Subject: Bean-to-cup espresso machine for the home range

Hello all,

We need a household espresso machine that starts from whole beans at the press of a key: it grinds, brews and clears away the spent coffee itself. Our buyers drink about six cups a day and want no barista work. We plan 200,000 a year. It should sell for about 350 euros, so it may cost us no more than 120 euros to make.

It stands on a worktop with its back to the wall, under wall cupboards. Parked, it may take 270 mm in width, 500 mm in depth and 400 mm in height. One person must be able to lift it, so 10 kg at most when empty.

It should take 7 to 12 g of coffee a cup, set by the user, and brew at about 9 bar. It must also accept ready-ground coffee and froth milk in a jug. It fills one cup or two side by side, from espresso cups, with the outlet no more than 90 mm above the cup's stand, to mugs 120 mm tall. We want at least 1.5 litres of water, 250 g of beans and room for ten spent portions, and space on top for four espresso cups.

The containers for water, drips and waste must come out without moving the machine, each with a pull of 30 N or less. The parts that get dirty in brewing must come out for rinsing without tools.

Supply is 230 V, 1,600 W at most, through our detachable cord with an IEC 60320 C13 connector. EN 60335-1 and EN 60335-2-15 apply. Nothing may run while the waste container is out or the brewing parts are open to the hand, and a child's finger must not reach the grinder's cutting edges. It should last five years, about 11,000 cups.

Regards,
Product management, kitchen appliances

## Design

## What the brief asks of the brewing chamber

Coffee wants 9 bar, but a blocked puck sees all that the pump can give. An ordinary vibration pump gives 15 bar, so that is the load case. With a bore of 43.5 mm the area is 1,486 mm², and 1.5 N/mm² × 1,486 mm² = 2.2 kN.

At about 0.5 g/cm³ when tamped, 7 g makes a puck 9 mm high and 12 g one of 16 mm. The closing height must therefore vary by 7 mm, and the chamber must hold its load at any height between.

## One straight motion for fill, tamp and eject

The cylinder moves and the piston stands still. The cylinder waits under the grinder's chute, rises over the piston to tamp and brew, then sinks 45 mm below its waiting place to eject. Its total stroke is 119 mm.

The axis leans forward by 25 degrees. The piston's face is 50 mm up this axis, so it lies 50 × sin 25° = 21 mm in front of the mouth, and the chute drops coffee in behind it.

| Choice | Alternative, at the brief's limits | Why it loses |
|---|---|---|
| Leaning axis | Upright axis | The piston covers the mouth; the cylinder needs a second, sideways motion |
| Lead screw | Crank or toggle | It locks only at dead centre; 7 mm of puck height takes it away from there |
| Bore 43.5 mm | 58 mm café size | 4.0 kN at 15 bar, and 7 g is only 5 mm thick |
| One heater | A second one for steam | Two of 1,400 W exceed 1,600 W |
| Tank drawn forward | Tank lifted out at the rear | It is 173 mm tall; 50 mm is free under a cupboard at 400 mm |
| Moulded chassis | Sheet steel with brackets | Each bracket and insulator is a piece to make and fit, against the cost aim |

## Holding 2.2 kN beside the chamber

The piston fills the space above the chamber and the ejector that below it, so the screw stands 40 mm to one side. Its collar bears on the brew head, which also carries the piston: the brewing force closes within head, screw and carrier. Only its moment reaches the guide rods and, through head and foot, the chassis.

- **Lead screw:** M12 × 1.75. The lead angle is atan(1.75 / (π × 10.9)) = 2.9°, below the friction angle of about 6° at µ = 0.1, so it locks itself in its bronze nut. The thinnest section, the thread's root of 9.85 mm, sees 2,230 N / 76.2 mm² = 29 MPa.
- **Guide rods:** two of 12 mm. The offset gives 2.2 kN × 40 mm = 89 N·m. Shared by two rods, that is 44.6 N·m / 170 mm³ = 263 MPa at most, which calls for hardened steel.
- **Carrier:** a fork of glass-filled PPS, whose sides sweep down under the chute in a 40 mm radius. Its stress is estimated at 67 MPa, to be tested.

The motor turns at 400 rpm, which lifts 11.7 mm/s: about 10 s for the full stroke. Tamping ends when the motor slows, so every dose is pressed alike.

On the way down a fixed foot stops the ejector and lifts its screen 11 mm above the rim. A scraper, driven by the cylinder, pushes the puck forward into the bin. A spring returns the ejector.

## Grinding finely, away from fingers

A steel cone turns in a fixed steel ring. The knob moves the ring by 0.5 mm over seven click positions; on flanks that lean 31° this changes the gap by 0.5 × sin 31° = 0.26 mm. Stacked tolerances exceed that, so each grinder is gauged and gets a shim of 0 to 1 mm.

A 13 mm spacer turns with the cone in a throat of 28.6 mm. It leaves a ring 7.8 mm wide, or 8.3 mm where spacer and knob sit off centre, too narrow for the child's probe of 8.6 mm. A guard roofs the throat. Ready-ground coffee has its own funnel into the chute, past the burrs.

## Water, steam and 1,600 W

A 1,400 W thermoblock heats 1,400 / (4.19 × 70) = 4.8 g/s by 70 K, more than the 1.6 g/s of a 40 g espresso in 25 s. It also makes steam, so the user waits while it changes temperature. A 3/2-way valve vents the chamber into the tray before it opens.

## What comes out, and where

The tank forms the lower part of the right side and slides forward on rails. The bin stands on the drip tray and comes out with it. With the tank away, a door gives access to the cylinder, which slides out sideways.

The switches of bin and door lie in series and feed all relay coils and triac drivers, so either one stops heater, pump, grinder and drive without software.

The spout slides 54 mm and is held by friction. Its two nozzles are 32.6 mm apart, for one cup or two.

## Materials and processes at 200,000 a year

| Pieces | Material | Process |
|---|---|---|
| Side and rear panels, front wall, base, top cover | ABS V0 | Moulded; flame-retardant round the mains parts |
| Control panel, tray, grid, bin | ABS | Moulded, with draft and even walls |
| Dial, nozzles, spout handle | ABS | Moulded and chromed |
| Tank, hopper, lid | SAN | Moulded in smoked, transparent resin, so that levels show |
| Left chassis, partition | PA6-GF30 V0 | Moulded |
| Right chassis | PP-GF30 | Moulded; a cheaper resin, away from the power board |
| Cylinder, carrier, head, ejector | PPS-GF40 | Moulded; guides reamed and ports tapped |
| Burrs | 420 stainless | Metal injection moulded, hardened, seats and faces ground |
| Lead screw | 304 stainless | Headed, thread rolled |
| Guide rods | 420 stainless | Sawn, tapped, hardened, ground |
| Screens | 304 stainless, 0.25 mm | Stamped; 0.3 mm holes are wider than the sheet is thick |
| Wand | 304 stainless tube, 6 × 1 | Bent and polished |

The left chassis has 18 moulded bosses for switches, power board, heater, brew valve, pump and flow meter, which replace brackets.

**Bought:** pump, flow meter, thermoblock, brew valve, both gear motors, microswitches, C14 inlet, seals, hoses and screws.

## Order of assembly

1. Build the brew unit; gauge and shim the grinder.
2. Fit both, with pump, flow meter and partition, to the left chassis. Add the right chassis and screw them to the base.
3. Build the front on the bench with spout, steam valve, wand and controls; screw it to the chassis from the sides.
4. Add heater, brew valve, power board and hoses.
5. Close with side panels, rear panel, top cover and hopper.
6. Put in tray, bin and tank.

## Check against the brief

| Target | Verdict |
|---|---|
| 270 × 500 × 400 mm, parked | Met: 237 × 437 × 350; 63 mm is left for the cord's connector |
| 10 kg empty | Met: about 8 kg |
| 7 to 12 g | 12 g to be tested: at about 0.35 g/cm³ loose it needs 34 cm³, and the leaning chamber takes 47 cm³ only if heaped parallel to its rim, 31 cm³ if level. 7 g to be tested: its puck is 9 mm high and the chamber closes to 8 mm, but the upper limit switch is touched from 10.5 mm on and must not trip too early. A dial is drawn; how the user sets the dose has to be worked out |
| About 9 bar | To be tested; it depends on the grind |
| Ready-ground coffee | Met: separate funnel |
| Milk froth | To be tested |
| Outlet 90 mm or lower; 120 mm mug; two cups | Met: 80 to 134 mm above the grid; two nozzles |
| 1.5 L water | Met for what it holds: 1.7 L up to the screw holes near its brim, of which about 0.1 L lies below the outlet; the level at which the float reports it empty is to be tested |
| 250 g beans | Met: about 0.9 L, or 320 g at 0.35 kg/L |
| Ten portions | Met by volume: 0.95 L for 10 × 24 cm³ = 0.24 L; how they heap is to be tested |
| Four cups on top | Met: the shelf is about 205 × 125 mm; four cups of 60 mm take 120 × 120 mm |
| 30 N pull, machine not moved | To be tested; catches estimated at 15 N |
| Rinsing without tools | Missed in part: the cylinder slides out with its ejector, but piston, upper screen and scraper stay in, and that screen can only be wiped in place; the spout's splitter needs a screwdriver. Before release, piston, upper screen, scraper and splitter must be made to come out by hand; how a hand reaches the first three through the door has to be worked out |
| 1,600 W, C13 cord | Met while brewing: 1,457 W, or 1,527 W with the heater 5% over. If heater and grinder overlap, it is 1,550 W, or 1,620 W at that tolerance, even as the drive stands still while grinding, so the control must keep the two apart; C14 inlet |
| Nothing runs when open | Met with sound parts: bin and door switches cut all loads. A shorted triac or welded relay would keep its load on; a second break in the mains must be worked out |
| Child's finger; EN 60335 | To be tested |
| 11,000 cups | To be tested |
| 120 euros | Not costed: pieces, moulds and labour have still to be priced; served by the moulded chassis, single heater, rolled standard thread and cheaper right chassis |

A dose of 14 g, above the 12 g asked for, of light, bulky coffee at 15 bar brings the piston's seal close to the bore's lead-in, where hot water could burst out. Ready-ground coffee can be overfilled by hand, so the control counts the drive's turns while tamping and keeps the pump off if the puck is taller than 20 mm. The chamber is 32 mm deep; the lead-in takes 3 mm of it and the piston, up to the top of its seal's groove, 6.9 mm, so the seal reaches the lead-in at a puck of 32 − 3 − 6.9 = 22.1 mm. The 2.1 mm between are for the give of carrier and head at 15 bar, which is to be tested. A 12 g puck of 16 mm passes.

The model still lacks a piston, upper screen, scraper and splitter that come out by hand.

Weak spots that stay open:

- The cylinder needs free space at the machine's right to come out; product management must be asked if users have it.
- The ejector's return depends on greased seals; if it sticks once the grease is rinsed off, it needs a stronger spring.
- The control must stop hot water after about two minutes at a time, to spare the heater's triac; neither this limit nor a heat sink is in the model yet.
- The steady run of beans down the hopper's 30° sides is still to be proved; if they hang, the sides must be steeper.

design.py (build123d, millimetres) builds the pieces and their assembly, and ends with product, the parts list, where each made piece names the folder of its shop programs. Its other words: bodies: what moves as one, the first standing still; joins: how the copies of a body hold; joints: a tree, each at 0 in the pose drawn; stops: copies that meet at the end of a range; couples: gears, screws, belts and cables; followers: pushed along until they touch; springs: their two ends; cables: drawn only; order: each copy with the way it comes from, and how far; show: about six seconds of the product at work; bends: pressed aside as the other moves; in_place: wound, tied or threaded where it sits; limbs: a latch, tab or flap that bends as part of its piece; carries: the load of its use; yearly: how many are made in a year; spec: the ratings, loads, sizes and flows of such a product. Part 1 of 4:

FILE: design.py
"""Compact bean-to-cup espresso machine."""
from functools import cache
from math import cos, radians, sin, tan

from build123d import *


ADD, CUT, KEEP = Mode.ADD, Mode.SUBTRACT, Mode.INTERSECT
WALL, DRAFT = 2.5, 0.55
PILOT, CLEAR, BOSS = 2.8, 3.8, 7.5  # for 3.5 mm thread-forming screws
SMALL_PILOT, SMALL_CLEAR, SMALL_BOSS = 2.3, 3.2, 6.5  # for 2.9 mm ones

# Housing
FLOOR_Z, BASE_Z, BAND_Z, SEAM_Z, TOP_Z = 3, 44, 219, 310, 319
NOSE, FRONT, REAR = -163, -92, 210
NOSE_BOW, SIDE_BOW, HALF_FRONT, HALF_REAR = 15, 9, 108, 111
BACK = FRONT + WALL  # inner face of the front wall
PANEL_OUT, PANEL_IN, PANEL_Z, PANEL_TOP, PANEL_END = 2.7, 5.2, 38, 312.7, 192
PANEL_SEATS, PANEL_SCREW, PANEL_BOSS_X = (-70, 45, 172), (-52, 268), 99
SEAM_X, WALL_HALF, BIN_TOP = 59, 110.3, 114.5
FEET = [(x, y) for x in (-90, 90) for y in (-65, 180)]
SHELF_Z, PIP_PITCH, PIP_COUNT, PIP_Y = 314.5, (23.3, 22), (9, 5), -28
SHELF_PEGS = [(x, y) for x in (-82, 82) for y in (-61, 5)]
CROWN_R, RIM_Z, LID_Z, HATCH_Y, HATCH_Z = 1400, 345, 350, 85.5, 347.6
HOPPER_SCREWS, LEDGE_Z, THROAT_Z = [(x, y) for x in (-80, 80) for y in (50, 190)], 325.5, 285
POWDER_X, POWDER_Y, POWDER_SEAT = 11, (66, 85.5), 320.5  # the pipe of the funnel for ground coffee
MAINS_SWITCH, MAINS_INLET = (-85, 200), (-85, 70)

# Chassis
CHASSIS_IN, CHASSIS_OUT, CHASSIS_TOP = 57, 60, 304
CHASSIS_X = (CHASSIS_IN + CHASSIS_OUT) / 2
BASE_SCREWS, TOP_SCREWS, FRONT_SCREWS, REAR_SCREWS = (68, 180), (-70, 193), (230, 254), (82, 270)
FRONT_SCREW_Y, BLADE_X = -75, CHASSIS_OUT + 2.4
DOOR_Y, DOOR_Z, DOOR_LATCH = (-5, 115), (60, 213), (120, 160)  # the window behind the tank; tip and root of the door's latches
TRAY_CATCH, TANK_CATCH, CATCH_LENGTH = (135, 24), (149, 51), 40
DOOR_CAM, DOOR_RAMP, DOOR_PRESS = (48.75, 102), 30, 1.3  # x and z at which the door's finger holds its switch in
PARTITION_Y, PARTITION_T, PARTITION_Z, PARTITION_TABS = 149, 2, (33, 246), (116, 236)
PARTITION_KNEE, PARTITION_STEP, MOTOR_HOOD = 104, 4, (24.4, 101, 158)  # the hood's half width, nose and floor

# Front
BAND_POSTS, BAND_POST_Y = [(x, z) for x in (-72, 72) for z in (232, 298)], -142
WINDOW_Z, KEY_SEAT, BOARD_Y, BOARD_T = 283, -157.6, -151, 1.6
WEB_Y = BOARD_Y + BOARD_T
KEY, KEY_X, KEY_Z, KEY_PITCH, KEY_TRAVEL = 13.4, 38.5, 248.3, 18.2, 0.3
KEYS = [(s * KEY_X, KEY_Z + k * KEY_PITCH) for s in (-1, 1) for k in (1, 0, -1)]
SMALL_KEY, DIAL = (0, 227.3), (0, 254.3)
LAMPS = [(x, z) for x in (-27.7, 27.7) for z in (266, 239.2)]
SCALE_R, SCALE_MIN, SCALE_MAX, SCALE_DOTS, DIAL_SET = 21.7, 175, -30, 34, 80
PANEL_POSTS = [(x, z) for x in (-52, 52) for z in (226.5, 276)]
WINDOW_POSTS = [(-45, 296), (45, 296)]
CONTROL_BOARD, CONTROL_Z, RIBBON, STEAM_PLUG = (114, 59), 251.3, (0, 273), (-26, 273)
HOOD_Y, HOOD_Z, BADGE_Z, BADGE_PEGS = -158, 195.4, 206.3, (-20.5, 20.5)
SPOUT_HALF, SPOUT_Y, SPOUT_Z, SPOUT_TOP, SPOUT_DOWN, SPOUT_UP = 26.3, -145, 182.5, 247, 46, 8
SPOUT_STUDS, STUD_END = (272, 291), BACK + 1.2
NOZZLES, NOZZLE_Y, HANDLE_Z = (-16.3, 16.3), -132, 185.5
TONGUE, TONGUE_T, SPOUT_SCREW_Y = 18, 2.2, -121.7
STEAM, VALVE_EARS, VALVE_PORTS, PORT_END, STEM_END = (-91.5, 287), (-17, 17), (-5, 5), 24, 80
VALVE_BORE, LEAD_IN, LEAD_ANGLE, LEAD_R, SEAL_BEAD = 18.38, 1, 20, 0.3, 0.4  # for the spindle's 14.5 x 2 O-ring, with a lead-in to ISO 3601-2
EAR, FITTING_THREAD, FITTING_TAP, FITTING_DRILL = 4.2, 10, 11.4, 13  # M5 hose fittings
BRACKET_Y, BRACKET_SCREWS, STAND_OFF = BACK + 10, (-30, -60), 5.5
SHANK, SHANK_END, COLLAR, COLLAR_FACE = 7.96, -17.5, 13, 17.5  # the wand's pivot, along its axis from the bracket
SWIVEL_Z, SWIVEL_END, SWIVEL_SEAL, SMALL_GROOVE = -11, -22, (-14.5, 2.85), 2  # its fixed socket and 5.5 x 1.5 O-ring
WAND, WAND_FEED, WAND_R, WAND_BEND, WAND_LEG, WAND_SWING = (-94, 200), 20.5, 12, 78, 20, 45
FROTHER_LENGTH, AIR_HOLE_Z, TUBE_SEAL, TUBE_GROOVE, WAND_THREAD = 60, 51.5, (-9.8, 6.33), 2.2, 13
COFFEE_HOLE, RIBBON_HOLE = (30, 262), (-40, 266)

# Tray, bin and tank
TRAY_RIM, GRID_Z, RIB_PITCH, RIB_COUNT, FLOAT_Y, FLOAT_RISE = 33, 41, 15.6, 13, -186, 19
BIN_Z, BIN_RIM, BIN_REAR = 14, 88, 48.5
TONGUE_X, SUMP_X, SUMP_END, SUMP_RIM = 54.2, -27, 157, 30  # the tray reaches under the brew unit
TANK_X, TANK_Y, TANK_TOP, TANK_LEAN = (60.5, 96), (-81, 167), 217, 3  # 1.8 litres, narrow behind its grip
GRIP_Y, GRIP_Z = (-58, -26), (135, 195)
TANK_SCREWS, TANK_PORT, TANK_RAIL = [(70, 212), (87, 212)], (84, 56), (96, 47)
TANK_FLOOR, LEVEL, LEVEL_TOP, LEVEL_RISE, REED_SCREWS = BASE_Z + 2.2, (77, 130), 80.2, 14, (56, 85)  # the magnet float
REED_X, REED_Z = CHASSIS_OUT - 1, sum(REED_SCREWS) / 2  # 21.5 from the float's axis: 3.5 mT with the float up, 0.2 with it down
SOCKET_Y, SOCKET_SCREWS = TANK_Y[1] + 9, (43, 69)

# Brew unit, in its own frame: z runs up the leaning axis from the cylinder's rim as it waits under the chute
LEAN = 25
BREW = Pos(0, 55, 158) * Rot(LEAN, 0, 0)
BORE, CHAMBER, CYLINDER_Z, PLATE = 43.5, 32, -55, 3.5
PISTON_Z, HEAD_Z, HEAD_TOP, FOOT_Z, CAP_Z, SEAT_Z = 50, 74, 100, -127, -122.5, -59
LIFT, DROP, EJECT, SERVICE = HEAD_Z, 45, 43, 40  # switched off, the cylinder stops at SERVICE, in the door
CARRIER_Z, CARRIER_TOP, RUNNER, RUNNER_X, TAIL, HOOKS, FORK_R = -63, -12, 28.2, 22, 44, (-17, 17), 40
TAIL_Y, TAIL_SWITCH = -24.4, (45, -25.4)  # the door's rib and the cylinder's switch meet its tail here
FEED_Y, FEED_X, FEED_END, FEED_SEAL = 15, -30.3, 46, -26.8  # the water's way from the carrier into the cylinder
SCREW_X, ROD_Y, ROD, PITCH = -40, (-24, 24), 12, 1.75
COLLAR_Z, SCREW_END, THREAD_TOP, CLIP_GROOVE = HEAD_TOP + 2.5, -114, 50, (71.4, 72.65)
MOUNT_Y, DRIVE_EARS, DRIVE_Z, OUTLET_Y = (-12.5, 12.5), [(-18, -23), (-18, 23)], 113, 9
SCREEN, SCREEN_T, MESH, DIMPLE, DIMPLE_H, DIMPLE_HOLE = 41, 0.25, 0.3, 6.4, 0.6, 5.9
DRAINS = (6.5, 10.4, 14.3, 18.2)  # radii of the grooves under a screen's holes
SCREEN_HOLES = [place for r in DRAINS for place in PolarLocations(r, 4 * round(r)).local_locations]
PIVOT_Z, BLADE_R, BLADE_PARK, SWEEP, SCRAPER_X, PEG, PIVOT_END = -97, 76.5, 31, 51, 27.5, (-9, 3), 20.4
COIL_WIRE, COIL_R, COIL_PITCH, COIL_WIND, COIL_PRELOAD = 1.5, 7.75, 1.6, 6 * 360 + 105, 50  # the scraper's torsion spring: 130 to 265 N mm
COIL_X, COIL_LEGS, HOOK_R = 8.9, (PIVOT_Z - FOOT_Z + PLATE, 13), 3
COIL_END = COIL_X + COIL_PITCH * COIL_WIND / 360
HOOK = Vector(0, COIL_R, COIL_LEGS[1]).rotate(Axis.X, COIL_WIND)
BLADE_END, WIPE_R = -47.5, -CHAMBER + EJECT - DROP - PIVOT_Z + 0.2
GROOVE, EJECTOR_SEAL, PISTON_SEAL = 4.2, (-47, 18.35), (PISTON_Z + 4.8, 18.7)  # level and root radius, for 36 x 3.5 and 37 x 3.5 O-rings
STEM_SEAL, STEM_Z = (-57.3, 3.98), -60.5  # a 7.5 x 1.5 O-ring shuts the floor while the ejector is down
NUT_BODY, NUT_FLANGE, NUT_LENGTH, NUT_STEP = 18.08, 22, 19, 3
GUIDES = [(ROD_Y[0], ROD + 0.1), (ROD_Y[1], ROD + 0.1), (0, 18)]
LIMIT_Y, LIMIT_TRAVEL, LIMIT_PRESS, BIN_PRESS, STEAM_PRESS, CAM_Y, CAM_Z = 40, 3.3, 2.5, 2.2, 0.9, 24, BIN_RIM + 3

# Grinder
GRINDER_Y, DECK_Z, DECK_TOP, BURR_Z, ADJUST_Z = 125, 250, 253, 262, 279.1
DECK_SCREWS, GRINDER_POSTS, LUGS, LUG_R = (75, 150), (-32.5, 32.5), (90, 210, 330), 24
ADJUST_TURN, ADJUST_RISE, CLICKS, CLICK_R, BALL_Z = 25, 0.25, 7, 34.5, 276.6
RING, RING_SEAT, SPIGOT, HOUSING_Z, CONE_BORE, CONE_SEAT = 38, 38.06, 20, 274.5, 8.02, 6.5
DUCT_X, DUCT_Z, SPOUT_END, COVER_SCREWS = 12, 262, 210, [(-17, -45), (17, -45)]
GUARD_Z, GUARD_POSTS, GUARD_PLUG, PLUG_END = 312, (-21.5, 21.5), 14.2, 290.5
STIRRER, STIRRER_H = 13, 12  # the cone's smooth washer turns in the throat: it keeps beans moving, and fingers out
SHIM = 0.5  # under the cone burr: 0 to 1 in steps of 0.1, gauged for each grinder so that the finest click is 0.2 above touching
SHAFT_SHOULDER, SHAFT_END = BURR_Z - 1 - SHIM - DECK_Z, 24.8 - SHIM

# Water and power, as (y, z) on the left chassis
PUMP, PUMP_X, PUMP_SCREWS = (176, 140), -30, [(160, 100), (192, 180)]
METER, METER_SCREWS = (176, 50), [(154, 50), (198, 50)]
HEATER, HEATER_X, HEATER_SCREWS, HEATER_PORTS = (30, 220), -83, [(-20, 220), (80, 220)], (30, 55, 5)
SOLENOID, SOLENOID_SCREWS, SOLENOID_PORTS, DRAIN = (113, 150), [(104, 174), (152, 174)], (105, 120), (147, 44)
POWER, POWER_BOARD, POWER_X = (2, 104), (164, 96), -69
POWER_HOLES = [(x, y) for x in (-77, 77) for y in (-43, 43)]
FUSE_Y = 13.75
INLET_X, LOAD_X, MAINS_Y = -58, (-29, -4, 15, 30, 45, 60), 35  # plugs on the power board: heater, pump, grinder, valve, lift, lower
SENSOR_X, SIGNAL_Y = (-42, -6, 4, 16, 28, 38, 48, 58), -43
INTERLOCK_PITCH = 2.5  # the plug of the bin and door switches is a JST XH: the sensors' PH plugs don't fit it
POLES, INLET_PINS = 7.92, [(-7, 2), (7, 2), (0, -2)]  # pitch of the mains plugs; the inlet's live, neutral and earth
TAB_Y = (-20, -10, 0, 10, 20)  # the thermoblock's tabs: two for the NTC, two for the heater, earth
HOSE_Z, BIN_WIRES = 232, (45, 44)  # the bin switch's wires leave below the power board
WIRE_WINDOWS = {PANEL_SCREW: 24, (120, 195): 8, (163, 204): 12, (163, 78): 8}  # drive; feed hose; behind the partition, mains and 5 V apart

WAYS = {"x": Vector(1, 0, 0), "y": Vector(0, 1, 0), "z": Vector(0, 0, 1)}
BELOW, BOTH = (Align.CENTER, Align.CENTER, Align.MIN), (-1, 1)


# ---------------------------------------------------------------- features
def tapered(plane, width, depth, height, r, draft, mode):
    sections = []
    for z, lean in ((0, 0), (height, height * tan(radians(draft)))):
        with BuildSketch(plane.offset(z)) as sketch:
            size = width - 2 * lean, depth - 2 * lean
            RectangleRounded(*size, r - lean) if r else Rectangle(*size)
        sections.append(sketch.sketch)
    loft(sections, ruled=True, mode=mode) if draft else extrude(sections[0], height, plane.z_dir, mode=mode)


def block(a, b, way="z", r=0, draft=DRAFT, mode=ADD):
    """A box between two corners: full size at the first, drafted toward the second along way."""
    span, axis = Vector(b) - Vector(a), WAYS[way]
    rise = axis * span.dot(axis)
    plane = Plane(Vector(a) + (span - rise) / 2, WAYS["y" if way == "x" else "x"], rise)
    tapered(plane, abs(span.dot(plane.x_dir)), abs(span.dot(plane.y_dir)), rise.length, r, draft, mode)


def post(at, d, to, way="z", draft=DRAFT, mode=ADD):
    """A round boss of diameter d at a point, drafted toward the level to along way."""
    rise = WAYS[way] * (to - Vector(at).dot(WAYS[way]))
    with Locations(Plane(at, z_dir=rise)):
        if draft:
            Cone(d / 2, d / 2 - rise.length * tan(radians(draft)), rise.length, align=BELOW, mode=mode)
        else:
            Cylinder(d / 2, rise.length, align=BELOW, mode=mode)


def hole(at, d, to, way="z"):
    """A hole of one size all along."""
    post(at, d, to, way, 0, CUT)


def core(at, d, to, way="z", draft=DRAFT):
    """A cored hole of diameter d at its mouth."""
    post(at, d, to, way, draft, CUT)


def rib(a, b, thick, z0, z1, mode=ADD):
    """A drafted rib from a to b in plan, rooted at z0."""
    a, b = Vector(*a, z0), Vector(*b, z0)
    tapered(Plane((a + b) / 2, b - a, (0, 0, z1 - z0)), (b - a).length, thick, abs(z1 - z0), 0, DRAFT, mode)


def turned(*profile, mode=ADD):
    """Revolves (radius, z) corners about the z axis."""
    with BuildSketch(Plane.XZ) as sketch:
        with BuildLine():
            Polyline(*profile, close=True)
        make_face()
    revolve(sketch.sketch, Axis.Z, mode=mode)


def stack(*levels, mode=ADD):
    """Lofts through (z, outline) levels."""
    loft([Pos(0, 0, z) * shape for z, shape in levels], ruled=len(levels) == 2, mode=mode)


def crown(z, mode):
    """The barrel that arches the hopper and its lid, with its ridge at z."""
    with BuildSketch(Plane.XZ) as sketch:
        with BuildLine():
            RadiusArc((-130, z - 6), (130, z - 6), CROWN_R)
            Polyline((130, z - 6), (130, 250), (-130, 250), (-130, z - 6))
        make_face()
    return extrude(sketch.sketch, 230, dir=(0, 1, 0), mode=mode)


@cache
def outline(front, rear, halves, bows, radii, inset=0):
    """A plan with bowed front, sides and rear, and rounded front and rear corners."""
    corners = [(-halves[0], front), (halves[0], front), (halves[1], rear), (-halves[1], rear)]
    with BuildSketch() as sketch:
        with BuildLine():
            for a, b, bow in zip(corners, corners[1:] + corners[:1], (*bows, bows[1])):
                SagittaArc(a, b, -bow) if bow else Line(a, b)
        make_face()
        for y, r in zip((front, rear), radii):
            fillet([v for v in sketch.vertices() if abs(v.Y - y) < 1e-3], r)
        if inset:
            offset(amount=-inset)
    return sketch.face()


def plan(inset=0, back=0):
    return outline(NOSE + NOSE_BOW + back, REAR, (HALF_FRONT + back / 9, HALF_REAR), (NOSE_BOW, SIDE_BOW - back / 20, 0), (45, 14), inset)


def tray_plan(inset=0):
    return outline(-217.5, FRONT, (111, 111), (7, 0, 0), (34, 6), inset)


def shelf_plan(inset=0):
    return outline(-95, 30, (102.5, 108), (6, 2, 0), (6, 4), inset)


def hopper_plan(inset=0):
    return outline(42, 196, (106.5, 100.5), (0, 3, 5), (8, 9), inset)


def hood_plan(inset=0):
    return outline(HOOD_Y, FRONT + 20, (51.3, 52.3), (0, 0, 0), (25, 4), inset)


def pad(x0, y0, x1, y1, r):
    return outline(y0, y1, ((x1 - x0) / 2,) * 2, (0, 0, 0), (r, r)).moved(Pos((x0 + x1) / 2, 0))


def side_x(y):
    """Half the width of the body at y."""
    t = (y - NOSE - NOSE_BOW) / (REAR - NOSE - NOSE_BOW)
    return HALF_FRONT + (HALF_REAR - HALF_FRONT) * t + 4 * SIDE_BOW * t * (1 - t)


def prism(shape, z0, z1, mode=ADD):
    return extrude(Pos(0, 0, z0) * shape, z1 - z0, dir=(0, 0, 1), mode=mode)


def skin(outer, inner, z0, z1):
    """An upright wall that follows the body's plan between two insets."""
    prism(plan(outer), z0, z1)
    prism(plan(inner), z0, z1, CUT)


def star(teeth, tip, root, lag=0.25):
    """A burr's section: saw teeth whose steep face looks forward, or back with a lag of 0.75."""
    points = [Vector(r, 0).rotate(Axis.Z, (k + turn) * 360 / teeth) for k in range(teeth) for r, turn in ((tip, 0), (root, lag))]
    return Face(Wire.make_polygon(points))


def d_seat(d, flat, z0, z1, draft=DRAFT):
    """The cored seat of a shaft with one flat: d and flat at z1, opening toward z0."""
    sections = []
    for z, more in ((z0, (z1 - z0) * tan(radians(draft))), (z1, 0)):
        with BuildSketch(Plane.XY.offset(z)) as sketch:
            add(Rot(0, 0, 90) * Face(Wire.make_circle(d / 2 + more)))
            with Locations((0, flat + more)):
                Rectangle(2 * d, d, mode=CUT)
        sections.append(sketch.sketch)
    loft(sections, ruled=True, mode=CUT)


def slab(plane, length, *corners, taper=0, mode=ADD):
    """Extrudes a polygon from a plane."""
    with BuildSketch(plane) as sketch:
        with BuildLine():
            Polyline(*corners, close=True)
        make_face()
    extrude(sketch.sketch, abs(length), plane.z_dir * length, taper=taper, mode=mode)


def cross(width, thick, z0, z1, mode=ADD):
    """A stem of two crossed ribs."""
    for w, h in ((width, thick), (thick, width)):
        block((-w / 2, -h / 2, z0), (w / 2, h / 2, z1), mode=mode)


def fitting_seat(at, way, sign, cored):
    """The hole for an M5 hose fitting, as moulded or as tapped."""
    level = Vector(at).dot(WAYS[way])
    core(at, 3.8, level + sign * FITTING_DRILL, way)
    if not cored:
        hole(at, 4.2, level + sign * FITTING_DRILL, way)
        hole(at, 5, level + sign * FITTING_TAP, way)


def edge_boss(at, way, sign):
    """A screw boss that lies in the middle plane of a plate and opens at its edge."""
    level = Vector(at).dot(WAYS[way])
    post(at, BOSS, level + sign * 14.5, way, 0)
    core(at, PILOT, level + sign * 12, way)


def facing(x, z, y):
    """A place on the front: z points at the user."""
    return Pos(x, y, z) * Rot(90, 0, 0)


def sideways(y, z, x, sign):
    """A place on a chassis wall: z points along sign * x."""
    return Plane((x, y, z), (0, sign, 0), (sign, 0, 0)).location


def brew_at(x, y, z):
    return (BREW * Pos(x, y, z)).position

# ---------------------------------------------------------------- housing
def make_base():
    with BuildPart() as base:
        stack((FLOOR_Z, plan(0.5)), (BASE_Z, plan()))
        block((-130, FRONT, BASE_Z), (130, 230, FLOOR_Z), mode=KEEP)
        with BuildPart(mode=CUT):
            stack((FLOOR_Z + WALL, plan(WALL + 0.5)), (BASE_Z, plan(WALL)))
            block((-130, BACK, BASE_Z), (130, 230, FLOOR_Z), mode=KEEP)
        block((-55.3, FRONT - 5, BASE_Z), (55.3, BACK + 5, FLOOR_Z + WALL), mode=CUT)  # mouth for the drip tray
        for s in (-1, 1):
            rib((s * 55.6, -70), (s * 55.6, 50), 2.2, FLOOR_Z + 1, 14)  # tray guides
            for y in PANEL_SEATS if s < 0 else PANEL_SEATS[-1:]:
                rib((s * (side_x(y) - 9), y), (s * (side_x(y) - 1.5), y), 2.2, FLOOR_Z + 1, PANEL_Z)
                rib((s * (side_x(y) - 8.5), y), (s * (side_x(y) - PANEL_IN - 0.15), y), 1.5, PANEL_Z, BASE_Z - 0.5)
            for y in BASE_SCREWS:
                hole((s * CHASSIS_X, y, FLOOR_Z), CLEAR, FLOOR_Z + WALL)
                hole((s * CHASSIS_X, y, FLOOR_Z), BOSS, FLOOR_Z + 1)  # keeps the head off the table
        rib((SUMP_X - 1.3, 105), (SUMP_X - 1.3, 150), 2.2, FLOOR_Z + 1, 14)
        for (x, _), end in zip(TANK_SCREWS, (158, -20)):
            rib((x, BACK - 1), (x, end), 2.2, FLOOR_Z + 1, BASE_Z)  # tank rails
        rib((TANK_RAIL[0], -10), (TANK_RAIL[0], 158), 2.5, FLOOR_Z + 1, TANK_RAIL[1])  # carries the tank in its groove
        with BuildSketch(Plane.XY.offset(FLOOR_Z)), Locations((-85, 20)), GridLocations(0, 8, 1, 12):
            SlotOverall(30, 3)  # air inlets
        extrude(amount=WALL, mode=CUT)
    return base.part

def make_side_panel(s):
    with BuildPart() as panel:
        prism(plan(PANEL_OUT), PANEL_Z, PANEL_TOP)
        with BuildPart(mode=CUT):
            prism(plan(PANEL_IN), PANEL_Z, PANEL_TOP)
            for z in (60, 130, 200, 260) if s < 0 else (230, 280):
                block((s * 118, -60, z - 0.9), (s * 108, 150, z + 0.9), "x", mode=CUT)  # ribs
        block((s * 90, BACK + 0.1, 0), (s * 130, PANEL_END, 330), draft=0, mode=KEEP)
        if s > 0:
            block((90, FRONT, 0), (130, TANK_Y[1] + 0.8, BAND_Z - 0.7), draft=0, mode=CUT)  # the tank forms the side here
            post((side_x(PANEL_SCREW[0]) - PANEL_IN + 1, *PANEL_SCREW), BOSS, PANEL_BOSS_X, "x")
            core((PANEL_BOSS_X, *PANEL_SCREW), PILOT, PANEL_BOSS_X + 11.3, "x")
        block((s * 108.5, PANEL_END - 1.8, 48), (s * 104.8, PANEL_END, 304), "x")
        block((s * 104.8, PANEL_END - 1.8, 48.2), (s * 106.6, PANEL_END + 5, 303.8), "x", draft=0)  # tongue for the rear panel's groove
    return panel.part


def make_left_panel():
    return make_side_panel(-1)


def make_right_panel():
    return make_side_panel(1)


def make_rear_panel():
    with BuildPart() as panel:
        skin(PANEL_OUT, PANEL_IN, PANEL_Z, PANEL_TOP)
        block((-130, PANEL_END + 0.2, 0), (130, 230, 330), draft=0, mode=KEEP)
        for s in BOTH:
            block((s * 102.6, 204.6, 48), (s * 104.6, PANEL_END - 2, 304), "y")  # groove for the side panel's tongue
        with BuildSketch(Plane.XZ.offset(-REAR)):
            with Locations([(s * CHASSIS_X, z) for s in (-1, 1) for z in REAR_SCREWS]):
                Circle(CLEAR / 2)
            with Locations(MAINS_SWITCH):
                Rectangle(19.1, 12.8)  # 19 x 13 rocker switch cut-out
            with Locations(MAINS_INLET):
                Rectangle(27.5, 20)  # IEC 60320 C14 inlet cut-out
            with Locations((-80, 260), (0, 260)), GridLocations(0, 7, 1, 8):
                SlotOverall(26, 3)
        extrude(amount=8, mode=CUT)
    return panel.part


def make_front_wall():
    with BuildPart() as wall:
        with BuildSketch(Plane.XZ.offset(-BACK)):
            with BuildLine():
                Polyline((-WALL_HALF, BASE_Z), (-SEAM_X, BASE_Z), (-SEAM_X, BIN_TOP + 0.6), (SEAM_X, BIN_TOP + 0.6), (SEAM_X, BAND_Z - 0.7),
                         (WALL_HALF, BAND_Z - 0.7), (WALL_HALF, SEAM_Z - 0.5), (-WALL_HALF, SEAM_Z - 0.5), close=True)
            make_face()
            with Locations(COFFEE_HOLE, RIBBON_HOLE, WAND, STEAM):
                Circle(7.3, mode=CUT)  # the hot parts pass without touching
            with Locations([(STEAM[0], STEAM[1] + dz) for dz in BRACKET_SCREWS]):
                Circle(SMALL_CLEAR / 2, mode=CUT)
            low, high = SPOUT_STUDS[0] - SPOUT_DOWN - 3, SPOUT_STUDS[1] + SPOUT_UP + 3
            with Locations((0, (low + high) / 2)):
                SlotOverall(high - low, 6.4, rotation=90, mode=CUT)  # the spout's track and stops
        extrude(amount=WALL)
        block((-SEAM_X - 1, FRONT, BIN_TOP), (-SEAM_X + 0.2, FRONT + 0.6, BAND_Z), "y", draft=20, mode=CUT)  # seam
        block((-108, BACK, 48), (-106.6, BACK + 4, 304), "y")  # backs the left panel
        for s in BOTH:  # blades that are screwed to the chassis from the side
            block((s * CHASSIS_OUT, BACK, FRONT_SCREWS[0] - 8), (s * (BLADE_X + 0.14), FRONT_SCREW_Y + 6, FRONT_SCREWS[1] + 8), "y")
            for z in FRONT_SCREWS:
                hole((s * CHASSIS_OUT, FRONT_SCREW_Y, z), CLEAR, s * (BLADE_X + 1), "x")
        for x, z in BAND_POSTS:
            post((x, FRONT, z), 13, BAND_POST_Y, "y")
            core((x, BACK, z), 9, BAND_POST_Y + WALL, "y")
            hole((x, BACK, z), CLEAR, BAND_POST_Y, "y")
        for p in STEAM_SWITCH_SCREWS:
            post((p.X, FRONT, p.Z), 6, p.Y, "y")
            core(p, 1.75, p.Y + 7.2, "y")
    return wall.part


def spout_way(mode):
    block((-SPOUT_HALF - 0.5, FRONT, 170), (SPOUT_HALF + 0.5, SPOUT_Y - 0.5, 230), "y", mode=mode)


def pocket_back(mode):
    block((-SEAM_X - 2.7, NOSE, 200), (SEAM_X + 2.7, WEB_Y + WALL, 340), "y", mode=mode)


def make_band():
    with BuildPart() as band:
        prism(plan(), BAND_Z - 1, SEAM_Z)
        block((-130, FRONT, BAND_Z - 0.7), (130, NOSE - 5, SEAM_Z), "y", mode=KEEP)
        with BuildPart(mode=CUT):
            prism(plan(WALL), BAND_Z, SEAM_Z)
            block((-130, FRONT, BAND_Z + 1.8), (130, NOSE, 330), "y", mode=KEEP)
            pocket_back(CUT)
            for x, z in BAND_POSTS:
                post((x, NOSE, z), BOSS + 0.4, BAND_POST_Y, "y", mode=CUT)
        block((-SEAM_X - 0.1, NOSE - 1, BAND_Z + 1.9), (SEAM_X + 0.1, WEB_Y, 330), "y", mode=CUT)  # pocket for the control panel
        with BuildPart(mode=CUT):
            skin(-1, WALL + 0.1, 200, 230)
            block((-SEAM_X - 0.1, NOSE - 1, 190), (SEAM_X + 0.1, WEB_Y, 330), "y", mode=KEEP)
        with BuildPart() as hood:  # the hood round the spout
            prism(hood_plan(), HOOD_Z - 1, BAND_Z + 1)
            block((-70, FRONT, HOOD_Z), (70, NOSE, 240), "y", mode=KEEP)
            fillet([e for e in hood.faces().sort_by(Axis.Z)[0].edges() if e.center().Y < FRONT - 1], 3.5)
        with BuildPart(mode=CUT):
            prism(hood_plan(WALL), HOOD_Z, BAND_Z)
            block((-70, FRONT, HOOD_Z + WALL), (70, NOSE, BAND_Z - 0.4), "y", mode=KEEP)
        spout_way(CUT)
        block((-47, WEB_Y, 226), (47, WEB_Y + WALL, 279), "y", 3, 0, CUT)
        for x, z in PANEL_POSTS + WINDOW_POSTS:
            hole((x, WEB_Y, z), SMALL_CLEAR, WEB_Y + WALL, "y")
            hole((x, WEB_Y + 2, z), 6, WEB_Y + WALL, "y")
        for x, z in BAND_POSTS:
            core((x, BAND_POST_Y, z), PILOT, BAND_POST_Y - 11.3, "y")
        for x in BADGE_PEGS:
            hole((x, HOOD_Y, BADGE_Z), 1.9, HOOD_Y + WALL, "y")
        hole((STEAM[0], NOSE, STEAM[1]), 14, -125, "y")
    return band.part


def fascia(z0, z1):
    skin(0, WALL, z0, z1)
    block((-SEAM_X + 0.4, NOSE - 5, 200), (SEAM_X - 0.4, FRONT, 330), draft=0, mode=KEEP)


def make_control_panel():
    with BuildPart() as panel:
        fascia(BAND_Z, WINDOW_Z)
        for s in (-1, 1):
            block((s * KEY_X - 8.5, -159.6, KEY_Z - 26.6), (s * KEY_X + 8.5, KEY_SEAT, KEY_Z + 26.6), "y", 2)
        post((SMALL_KEY[0], NOSE + 1, SMALL_KEY[1]), 11.6, KEY_SEAT, "y")
        for x, z in KEYS:
            block((x - KEY / 2 - 0.25, KEY_SEAT, z - KEY / 2 - 0.25), (x + KEY / 2 + 0.25, NOSE, z + KEY / 2 + 0.25), "y", 2.7, mode=CUT)
        block((-4.35, KEY_SEAT, SMALL_KEY[1] - 4.35), (4.35, NOSE - 1, SMALL_KEY[1] + 4.35), "y", 3.4, mode=CUT)
        hole((DIAL[0], NOSE - 1, DIAL[1]), 11, KEY_SEAT, "y")
        for x, z in LAMPS:
            hole((x, NOSE, z), 3.2, KEY_SEAT, "y")
        for x, z in PANEL_POSTS:
            post((x, -158.3, z), SMALL_BOSS, BOARD_Y, "y")
            core((x, BOARD_Y, z), SMALL_PILOT, BOARD_Y - 6.4, "y")
        with BuildPart(mode=CUT):  # the dial's scale
            with BuildSketch(Plane.XZ.offset(-NOSE)), Locations(DIAL):
                with PolarLocations(SCALE_R, SCALE_DOTS, SCALE_MAX, SCALE_MIN - SCALE_MAX, endpoint=True):
                    Circle(0.7)
            extrude(amount=-2)
            prism(plan(0.4), BAND_Z, WINDOW_Z, CUT)
    return panel.part


def make_window():
    with BuildPart() as window:
        fascia(WINDOW_Z + 0.4, SEAM_Z)
        fillet(window.edges().group_by(Axis.Z)[-1].sort_by(Axis.Y)[0], 1.8)
        for x, z in WINDOW_POSTS:
            post((x, -159, z), SMALL_BOSS, WEB_Y, "y")
            core((x, WEB_Y, z), SMALL_PILOT, WEB_Y - 8.2, "y")
    return window.part


def key_cap(size, r, height):
    block((-size / 2, -size / 2, -0.3), (size / 2, size / 2, height), r=r)
    fillet(edges().group_by(Axis.Z)[-1], 0.6)
    block((-size / 2 - 1.1, -size / 2 - 1.1, -0.3), (size / 2 + 1.1, size / 2 + 1.1, -1.4), r=r + 1.1)  # 0.3 free of its seat
    block((-size / 2 + 1.4, -size / 2 + 1.4, -1.4), (size / 2 - 1.4, size / 2 - 1.4, height - 1.6), r=r - 1.4, mode=CUT)
    post((0, 0, height - 1), 2.4, -1.6)


def make_key():
    with BuildPart() as key:
        key_cap(KEY, 2.5, 4.6)
    return key.part


def make_small_key():
    with BuildPart() as key:
        key_cap(8.2, 3.2, 6)
    return key.part


def make_dial():
    with BuildPart() as dial:
        turned((0, 11.5), (16, 11.5), (16.3, 3), (17.5, 1.5), (17.6, 0), (14.8, 0), (14.2, 9.5), (0, 9.5))
        fillet(dial.edges().sort_by(Axis.Z)[-1], 0.8)
        post((0, 0, 10), 10, -4)
        core((0, 0, -4), 6.13, 7.5)  # 6 mm split knurled shaft
        with BuildSketch(Plane.XY.offset(11.5)), PolarLocations(12, 1, DIAL_SET):
            SlotOverall(5, 1.2)
        extrude(amount=-0.5, mode=CUT)
    return dial.part


def make_top_cover():
    shelf_floor = SHELF_Z - 2.2
    with BuildPart() as top:
        stack((SEAM_Z, plan()), (314, plan(0.9, 10)), (317.3, plan(3.6, 29)), (TOP_Z, plan(8, 48)))
        with BuildPart(mode=CUT):
            stack((SEAM_Z, plan(WALL, 4)), (313, plan(2.7, 15)), (315.3, plan(5, 31)), (TOP_Z - WALL, plan(9, 47)))
            stack((SEAM_Z, shelf_plan(-2.2)), (TOP_Z, shelf_plan(-2.5)), mode=CUT)
            block((-59.5, -142.5, TOP_Z), (59.5, -113.5, SEAM_Z), r=4, mode=CUT)
        with BuildPart():  # arched step in front of the hopper
            block((-107, 29, TOP_Z - 1), (107, 41.6, 330), r=3)
            crown(324, KEEP)
        with BuildPart(mode=CUT):
            block((-104, 32.7, SEAM_Z), (104, 39, 330), r=1)
            crown(321.5, KEEP)
        stack((shelf_floor, shelf_plan()), (330, shelf_plan(-0.3)), mode=CUT)
        block((-57, -140, TOP_Z), (57, -116, 312.7), r=2.5, draft=8, mode=CUT)
        block((-98, 54.5, TOP_Z), (98, 185, SEAM_Z), r=16, draft=0, mode=CUT)  # for the hopper's funnel
        for s in (-1, 1):
            for y, z in zip(TOP_SCREWS, (shelf_floor, TOP_Z)):
                post((s * CHASSIS_X, y, z - 1), 14.2, CHASSIS_TOP)
                core((s * CHASSIS_X, y, z), 9.7, CHASSIS_TOP + WALL)
                hole((s * CHASSIS_X, y, z), CLEAR, CHASSIS_TOP)
            for y in PANEL_SEATS:
                post((s * (side_x(y) - PANEL_IN - 1.65), y, 316.8 if y > 0 else 313), 3, 306)
        for x, y in HOPPER_SCREWS:
            post((x, y, TOP_Z - 1), BOSS, 307)
            core((x, y, TOP_Z), PILOT, 307)
        for x, y in SHELF_PEGS:  # blind, so that the shelf's basin is watertight
            post((x, y, shelf_floor - 1), 8, 307)
            core((x, y, shelf_floor), 4.4, 309)
    return top.part


def make_cup_shelf():
    with BuildPart() as shelf:
        prism(shelf_plan(0.3), SHELF_Z - 2.2, SHELF_Z)
        with Locations((0, PIP_Y, SHELF_Z)), GridLocations(*PIP_PITCH, *PIP_COUNT):
            Sphere(6, arc_size1=60, align=BELOW)
        for x, y in SHELF_PEGS:
            post((x, y, SHELF_Z - 2), 4, SHELF_Z - 5, draft=0)
    return shelf.part


def make_hopper():
    mouth, throat = pad(-96, 56, 96, 184, 15), pad(-26, GRINDER_Y - 26, 26, GRINDER_Y + 26, 24)
    x, (y0, y1) = POWDER_X, POWDER_Y
    with BuildPart() as hopper:
        stack((TOP_Z, hopper_plan()), (RIM_Z + 1, hopper_plan(0.3)))
        crown(RIM_Z, KEEP)
        stack((LEDGE_Z + WALL, hopper_plan(2.7)), (RIM_Z + 1, hopper_plan(2.5)), mode=CUT)
        stack((TOP_Z, hopper_plan(2.5)), (LEDGE_Z, hopper_plan(2.6)), mode=CUT)
        stack((THROAT_Z, throat), (LEDGE_Z, mouth))  # funnel of 30 degrees
        block((-x - 2.8, y0 - 2.8, POWDER_SEAT - 1), (x + 2.8, y1 + 2.8, 293), r=5)  # socket of the powder funnel
        stack((THROAT_Z + WALL, throat), (LEDGE_Z + WALL, mouth), mode=CUT)
        block((-x - 2.4, y0 - 2.4, 297), (x + 2.4, y1 + 2.4, POWDER_SEAT), r=4.6)
        block((-x - 0.2, y0 - 0.2, POWDER_SEAT), (x + 0.2, y1 + 0.2, 293), r=3.2, mode=CUT)
        hole((0, GRINDER_Y, THROAT_Z), 50.8, THROAT_Z + WALL)
        for at in HOPPER_SCREWS:
            post((*at, LEDGE_Z), 11.7, TOP_Z)
            core((*at, LEDGE_Z + WALL), 7.4, TOP_Z + WALL)
            hole((*at, TOP_Z), CLEAR, TOP_Z + WALL)
    return hopper.part


def make_powder_funnel():  # fills the hatch's opening and reaches down into the chute
    x, (y0, y1), rim = POWDER_X, POWDER_Y, HATCH_Z - 2.4
    with BuildPart() as funnel:
        stack((POWDER_SEAT, pad(-x - 1.5, y0 - 1.5, x + 1.5, y1 + 1.5, 4.5)), (rim, pad(-38, HATCH_Y - 25.7, 38, HATCH_Y + 26.5, 6)))
        block((-x, y0, POWDER_SEAT), (x, y1, DUCT_Z), r=3)
        stack((POWDER_SEAT, pad(-x + 1.6, y0 + 1.6, x - 1.6, y1 - 1.6, 1.4)), (rim, pad(-35.5, HATCH_Y - 23.9, 35.5, HATCH_Y + 24, 4)), mode=CUT)
        block((-x + 1.6, y0 + 1.6, POWDER_SEAT), (x - 1.6, y1 - 1.6, DUCT_Z), r=1.4, mode=CUT)
    return funnel.part


def make_lid():
    with BuildPart() as lid:
        stack((339, hopper_plan(-0.6)), (LID_Z + 1, hopper_plan(-0.3)))
        crown(LID_Z, KEEP)
        fillet(lid.faces().sort_by(Axis.Z)[-1].edges(), 1.2)
        with BuildPart(mode=CUT):  # seat on the hopper's rim
            crown(RIM_Z, ADD)
            stack((336, hopper_plan(3)), (LID_Z, hopper_plan(2.75)), mode=CUT)
        crown(RIM_Z - 2, CUT)
        with BuildPart(mode=CUT):
            stack((336, hopper_plan(4.2)), (LID_Z, hopper_plan(4.4)))
            crown(LID_Z - 2.2, KEEP)
        block((-40.5, HATCH_Y - 29, 349), (40.5, HATCH_Y + 29, HATCH_Z - 2), r=8)
        block((-38, HATCH_Y - 26.5, LID_Z + 1), (38, HATCH_Y + 26.5, HATCH_Z), r=6, mode=CUT)
        block((-35, HATCH_Y - 23.5, HATCH_Z), (35, HATCH_Y + 23.5, 344), r=4, mode=CUT)
        with BuildSketch(Plane.XY.offset(LID_Z + 1)), Locations((0, HATCH_Y - 27)):
            Ellipse(11, 8)  # finger dish
        extrude(amount=-2.1, mode=CUT)
    return lid.part


def make_hatch():
    with BuildPart() as hatch:
        block((-37, -26, 0), (37, 26, 2.4), r=5.5)
        fillet(hatch.edges().group_by(Axis.Z)[-1], 0.8)
        with BuildSketch(Plane.XY.offset(2.4)):  # grip grooves, shorter beside the plain field
            for y, inner in ((-11.5, 3.5), (-2.5, 3.5), (6.5, 9.5), (15.5, 9.5)):
                with Locations([(s * (29.5 + inner) / 2, y) for s in BOTH]):
                    SlotOverall(29.5 - inner, 3)
            with Locations((0, 12.5)):
                RectangleRounded(16, 20, 1.5)
        extrude(amount=-0.7, mode=CUT)
        with BuildSketch(), Locations((0, -27)):
            Ellipse(11, 8)
        extrude(amount=2.4, mode=CUT)
    return hatch.part


# ---------------------------------------------------------------- tray, bin, tank
def make_drip_tray():
    floor = FLOOR_Z + WALL
    with BuildPart() as tray:
        stack((TRAY_RIM, tray_plan()), (GRID_Z - 0.5, tray_plan(0.15)))
        fillet(tray.edges().group_by(Axis.Z)[-1], 1.2)
        stack((FLOOR_Z, tray_plan(3.3)), (TRAY_RIM, tray_plan(2)))
        block((-TONGUE_X, -110, TRAY_RIM), (TONGUE_X, 56, floor), r=8)  # tongue under the bin
        block((SUMP_X, 20, TRAY_RIM), (TONGUE_X, SUMP_END, floor), r=10)
        block((-60, 60, SUMP_RIM), (60, SUMP_END + 1, TRAY_RIM), draft=0, mode=CUT)
        slab(Plane.YZ.offset(-60), 120, (SUMP_END - 16, floor), (SUMP_END, floor), (SUMP_END, floor + 7), mode=CUT)  # rides up on to the base
        with BuildPart(mode=CUT) as grip:
            block((-45.5, -235, FLOOR_Z), (45.5, -214, 27), draft=2)
            fillet(grip.edges().group_by(Axis.Z)[-1].filter_by(Axis.Y), 6)
        with BuildPart(mode=CUT):
            stack((floor, tray_plan(5.6)), (GRID_Z - WALL, tray_plan(4.3)))
            block((-48, -235, FLOOR_Z), (48, -211.5, 29.5), draft=2, mode=CUT)
        prism(tray_plan(2.2), GRID_Z - WALL, GRID_Z, CUT)
        with BuildPart(mode=CUT):
            block((2.4 - TONGUE_X, -110, GRID_Z), (TONGUE_X - 2.4, 53.5, floor + WALL), r=5.6)
            block((SUMP_X + 2.4, 20, GRID_Z), (TONGUE_X - 2.4, SUMP_END - 2.4, floor + WALL), r=7.6)
            slab(Plane.YZ.offset(-60), 120, (SUMP_END - 16.5, floor + WALL), (SUMP_END, floor + WALL), (SUMP_END, floor + 9.7), mode=CUT)
            post((TONGUE_X + 1.3, TRAY_CATCH[0], floor), 11, GRID_Z, mode=CUT)
        core((TONGUE_X + 1.3, TRAY_CATCH[0], floor), 6.6, SUMP_RIM)  # notch for the chassis' catch
        for s in (-1, 1):
            rib((s * 3 * RIB_PITCH, -200), (s * 3 * RIB_PITCH, -108), 2, floor - 1, GRID_Z - WALL)  # under the grid
            rib((s * 44, -85), (s * 44, 40), 2, floor + 1, BIN_Z)  # under the bin
            rib((s * 80, -195), (s * 80, -175), 2, FLOOR_Z + 1, 0)  # skids
        post((0, FLOAT_Y, floor - 1), 35, 32)  # the float's well
        core((0, FLOAT_Y, 32), 30.9, floor)
        block((-20, FLOAT_Y - 2.5, 32), (20, FLOAT_Y + 2.5, floor), mode=CUT)
    return tray.part

def make_grid():
    rimmed = [(-RIB_PITCH, -143, 21, 36), (RIB_PITCH, -143, 21, 36), (-90, -175, 18, 34), (0, FLOAT_Y, 11, 23)]
    rear_slots = [(-111, -123)] * 2 + [(-112, -146)] * 3 + [(-121, -149)]
    front_slots = [(-163, -174)] + [(-163, -200)] * 4 + [(-162, -190)]
    with BuildPart() as grid:
        prism(tray_plan(WALL), GRID_Z - WALL, GRID_Z)
        for k in range(-(RIB_COUNT // 2), RIB_COUNT // 2 + 1):
            end = -207 if abs(k) == RIB_COUNT // 2 else -218.5 + 0.14 * k * k
            block((k * RIB_PITCH - 1.6, end, GRID_Z), (k * RIB_PITCH + 1.6, -96.5, GRID_Z + 1.2), r=1.5, draft=35)
        for x, y, w, length in rimmed:
            block((x - w / 2, y - length / 2, GRID_Z), (x + w / 2, y + length / 2, GRID_Z + 1.2), r=w / 2 - 0.5, draft=35)
            block((x - w / 2 + 2.8, y - length / 2 + 2.8, GRID_Z + 1.2), (x + w / 2 - 2.8, y + length / 2 - 2.8, GRID_Z - WALL), r=w / 2 - 3.2, draft=2, mode=CUT)
        with BuildSketch(Plane.XY.offset(GRID_Z)):
            for s in (-1, 1):
                for row in (rear_slots, front_slots if s > 0 else front_slots[:-1]):
                    for k, (y0, y1) in enumerate(row):
                        with Locations((s * (k + 0.5) * RIB_PITCH, (y0 + y1) / 2)):
                            SlotOverall(y0 - y1, 3.6, rotation=90)
        extrude(amount=-WALL, mode=CUT)
    return grid.part


def make_float():
    with BuildPart() as bell:
        post((0, 0, 0), 30, 14)
        core((0, 0, 0), 27.6, 12.8)
        post((0, 0, 13.5), 4.4, 34.5)
        fillet(bell.edges().sort_by(Axis.Z)[-1], 1.5)
    return bell.part


def make_bin():
    with BuildPart() as box:
        block((-51.9, FRONT, BIN_RIM), (51.9, BIN_REAR, BIN_Z), r=2)
        block((-SEAM_X + 0.6, FRONT, BIN_RIM), (SEAM_X - 0.6, FRONT + 2.8, BASE_Z + 0.5))
        block((-49.9, FRONT + 2.8, BIN_RIM), (49.9, BIN_REAR - 2, BIN_Z + 2), r=2, draft=1, mode=CUT)
        block((-SEAM_X + 0.6, FRONT, BIN_RIM), (SEAM_X - 0.6, FRONT + 2.8, BIN_TOP))
        block((-55.3, CAM_Y - 10, BIN_RIM), (-51.5, CAM_Y + 17, BIN_RIM - 2))  # its ramp works the safety switch
        slab(Plane.YZ.offset(-55), 3, (CAM_Y - 9, BIN_RIM), (CAM_Y + 16, BIN_RIM), (CAM_Y + 6, CAM_Z), (CAM_Y - 7, CAM_Z))
    return box.part

def tank_plan(wall, lean):
    """The tank's outline, whose right side follows the body's; lean is what the draft takes off it."""
    d = wall + lean
    x0, x1, y0, y1, step = TANK_X[0] + d, TANK_X[1] - d, TANK_Y[0] + d, TANK_Y[1] - d, GRIP_Y[1] + 0.5 + d
    side = [(side_x(y) - PANEL_OUT - wall - 0.6 * lean, y) for y in (step, (step + y1) / 2, y1)]
    with BuildSketch() as sketch:
        with BuildLine():
            Polyline(side[2], (x0, y1), (x0, y0), (x1, y0), (x1, step), side[0])
            ThreePointArc(*side)
        make_face()
        corners = sketch.vertices()
        inner = corners.sort_by_distance((x1, step, 0))[0]
        fillet([v for v in corners if v != inner], 7 - d)
        fillet(sketch.vertices().sort_by_distance((x1, step, 0))[0], 2 + d)
    return sketch.face()


def make_tank():  # it forms the machine's right side
    (y0, y1), (rail, groove) = TANK_Y, TANK_RAIL
    with BuildPart() as tank:
        stack((BASE_Z, tank_plan(0, TANK_LEAN)), (TANK_TOP, tank_plan(0, 0)))
        with BuildPart(mode=CUT):
            stack((TANK_FLOOR, tank_plan(2, TANK_LEAN)), (TANK_TOP, tank_plan(2, 0)))
            rib((rail, -14), (rail, y1), 6.4, BASE_Z, groove + 2, CUT)
            post((*LEVEL, BASE_Z), SMALL_BOSS, LEVEL_TOP, mode=CUT)
        rib((rail, -12), (rail, y1), 2.4, BASE_Z, groove, CUT)
        slab(Plane.XY.offset(BASE_Z), groove - BASE_Z, (rail, y1 - 14), (rail + 2, y1), (rail - 2, y1), mode=CUT)
        core((*LEVEL, LEVEL_TOP), SMALL_PILOT, LEVEL_TOP - 10)
        core((*LEVEL, BASE_Z), 2.8, LEVEL_TOP - 12)
        stack(*[(z, Face(Wire.make_polygon([(x, TANK_CATCH[0] + 3), (x + 2.6, TANK_CATCH[0] + 0.4), (x + 2.6, TANK_CATCH[0] + 8), (x, TANK_CATCH[0] + 4)])))
                for z, x in ((BASE_Z, TANK_X[0] + 1.6), (140, TANK_X[0] + 0.7))])  # rib for the chassis' catch
        hole((TANK_PORT[0], y1, TANK_PORT[1]), 10, y1 - 6, "y")
        for x, z in TANK_SCREWS:
            hole((x, y0, z), SMALL_CLEAR, y0 + 4, "y")
    return tank.part


def finger_slot(mode):  # 18 deep, between the cheek and the tank
    block((100, GRIP_Y[1] + 10, GRIP_Z[0]), (140, GRIP_Y[0], GRIP_Z[1]), "y", draft=1, mode=mode)


def make_tank_front():
    with BuildPart() as front:
        block((SEAM_X + 0.7, BACK, BASE_Z + 0.4), (WALL_HALF, FRONT, TANK_TOP + 0.7), "y", 0.8)
        for x, z in TANK_SCREWS:
            post((x, BACK, z), SMALL_BOSS, TANK_Y[0] + 0.1, "y")
            core((x, TANK_Y[0] + 0.1, z), SMALL_PILOT, BACK, "y")
        block((70, BACK, 54), (87, TANK_Y[0] + 2.8, 55.6), "y")  # bonded to the tank
        with BuildPart():  # the cheek that it is pulled by
            skin(PANEL_OUT, PANEL_IN, BASE_Z, BAND_Z)
            block((90, BACK, BASE_Z + 0.4), (130, GRIP_Y[1], TANK_TOP + 0.7), "y", mode=KEEP)
            finger_slot(CUT)
    return front.part


def make_service_door():
    (y0, y1), (z0, z1), (tip, root) = DOOR_Y, DOOR_Z, DOOR_LATCH
    with BuildPart() as door:
        block((CHASSIS_IN, y0 + 0.3, z0 + 0.3), (CHASSIS_IN + WALL, y1 - 0.3, z1 - 0.3), "x", 5.7)
        for y, s in zip(DOOR_Y, (1, -1)):  # two sprung latches, pressed inward from the chassis' finger notches
            with BuildSketch(Plane.YZ.offset(CHASSIS_IN)):
                for a, b, low, high in ((-1, 5.7, tip - 2, tip), (3.3, 5.7, tip, root)):
                    with Locations((y + s * (a + b) / 2, (low + high) / 2)):
                        Rectangle(b - a, high - low)
            extrude(amount=WALL, mode=CUT)
            slab(Plane.XY.offset(tip + 0.5), 8, *[(CHASSIS_IN - x, y + s * d) for x, d in ((0, -1), (0.6, -1), (3, 0.6), (3, 2.2), (0, 2.3))])
        (x, z), edge = DOOR_CAM, y1 - 0.3
        block((CHASSIS_IN, edge - 3.4, z - 2.5), (x - 3.6, edge, z + 2.5), "x")  # its ramp works the door's switch
        slab(Plane.XY.offset(z - 3), 6, (x, edge), (x - 4, edge), (x - 4, edge - 4 * tan(radians(DOOR_RAMP))), mode=CUT)
        loft([BREW * sideways(TAIL_Y, -22, x, 1) * Face.make_rect(thick, length)  # this rib pushes the cylinder home, and keeps it there
              for x, thick, length in ((CHASSIS_IN, 2, 134), (TAIL + 0.5, 1.7, 92))])
    return door.part


# ---------------------------------------------------------------- spout and steam
def hose_way(mode):
    block((12, FRONT, SPOUT_TOP - 5), (21, NOZZLE_Y, 330), "y", mode=mode)


def make_spout():
    rear = FRONT - 0.05
    with BuildPart() as spout:
        block((-SPOUT_HALF, rear, SPOUT_Z), (SPOUT_HALF, SPOUT_Y, SPOUT_TOP), "y")
        fillet(spout.edges().group_by(Axis.Y)[0].filter_by(Axis.Z), 4)
        block((-SPOUT_HALF + 2.4, rear, SPOUT_Z + WALL), (SPOUT_HALF - 2.4, SPOUT_Y + WALL, SPOUT_TOP - WALL), "y", mode=CUT)
        block((-9, rear, SPOUT_TOP - 1), (9, rear - WALL, SPOUT_STUDS[1] + 5), "y")  # tongue
        hose_way(CUT)
        for z in SPOUT_STUDS:
            post((0, rear, z), 6, STUD_END, "y", 0)
            post((0, rear - 1, z), SMALL_BOSS, rear - 7, "y")
            core((0, STUD_END, z), SMALL_PILOT, STUD_END - 9.2, "y")
        block((-TONGUE / 2 - 0.15, SPOUT_Y, HANDLE_Z), (TONGUE / 2 + 0.15, SPOUT_Y + 3, HANDLE_Z + TONGUE_T + 0.35), draft=0, mode=CUT)
        hole((0, SPOUT_SCREW_Y, SPOUT_Z), SMALL_CLEAR, HANDLE_Z)
        for x in NOZZLES:
            hole((x, NOZZLE_Y, SPOUT_Z), 12.8, SPOUT_Z + 4)
    return spout.part


def make_splitter():
    with BuildPart() as trough:
        block((-22.5, -7.5, 12), (22.5, 7.5, 0), r=5)
        block((-21, -6, 12), (21, 6, 1.6), r=3.5, mode=CUT)
        for s in (-1, 1):
            rib((0, s * 2.4), (0, s * 7), 2, 1, 12)  # these grip the 6 mm hose
        for x in NOZZLES:
            post((x, 0, 0), 6, -16)
            post((x, 0, -16), 4.4, -19.5)  # the tip shows under the nozzle
            core((x, 0, 2), 3.2, -19.5)
        post((0, SPOUT_SCREW_Y - NOZZLE_Y, 12), SMALL_BOSS, 0)
        core((0, SPOUT_SCREW_Y - NOZZLE_Y, 0), SMALL_PILOT, 9.5)
    return trough.part


def make_nozzle():
    with BuildPart() as nozzle:
        post((0, 0, 0), 12.6, -14.3)
        fillet(nozzle.edges().sort_by(Axis.Z)[0], 0.8)
        post((0, 0, 0), 14, TONGUE_T)  # caught between the spout's floor and the splitter
        core((0, 0, TONGUE_T), 6.3, -14.3)
    return nozzle.part


def make_spout_handle():
    with BuildPart() as handle:
        with BuildSketch():
            Ellipse(14.5, 19)
        extrude(amount=2.2, both=True)
        fillet(handle.edges().filter_by(GeomType.ELLIPSE), 1.4)
        split(bisect_by=Plane.XZ)
        with Locations((0, -9, 2.2 + 24)):
            Sphere(25, mode=CUT)  # thumb dish
        block((-TONGUE / 2, -1, 0), (TONGUE / 2, SPOUT_SCREW_Y - SPOUT_Y + 4.5, TONGUE_T))
        post((0, SPOUT_SCREW_Y - SPOUT_Y, 0), 7, -0.2)
        hole((0, SPOUT_SCREW_Y - SPOUT_Y, -0.2), SMALL_CLEAR, TONGUE_T)
    return handle.part


def make_spout_clip():
    with BuildPart() as clip:
        block((-18, -15.5, 0), (18, 15.5, -1.5), r=2)
        for s in (-1, 1):
            block((s * 16 - 1, -13, 0), (s * 16 + 1, 13, 1.7), r=0.9, draft=10)  # sprung 0.5 against the front wall
            hole((0, s * (SPOUT_STUDS[1] - SPOUT_STUDS[0]) / 2, 0), SMALL_CLEAR, -1.5)
    return clip.part


def make_badge_ring():
    with BuildPart() as ring:
        with BuildSketch():
            SlotOverall(43, 13.6)
            SlotOverall(39, 9.6, mode=CUT)
        extrude(amount=1.3)
        fillet(ring.edges().group_by(Axis.Z)[-1], 0.7)
        for x in BADGE_PEGS:
            post((x, 0, 0), 1.8, -WALL, draft=0)
    return ring.part
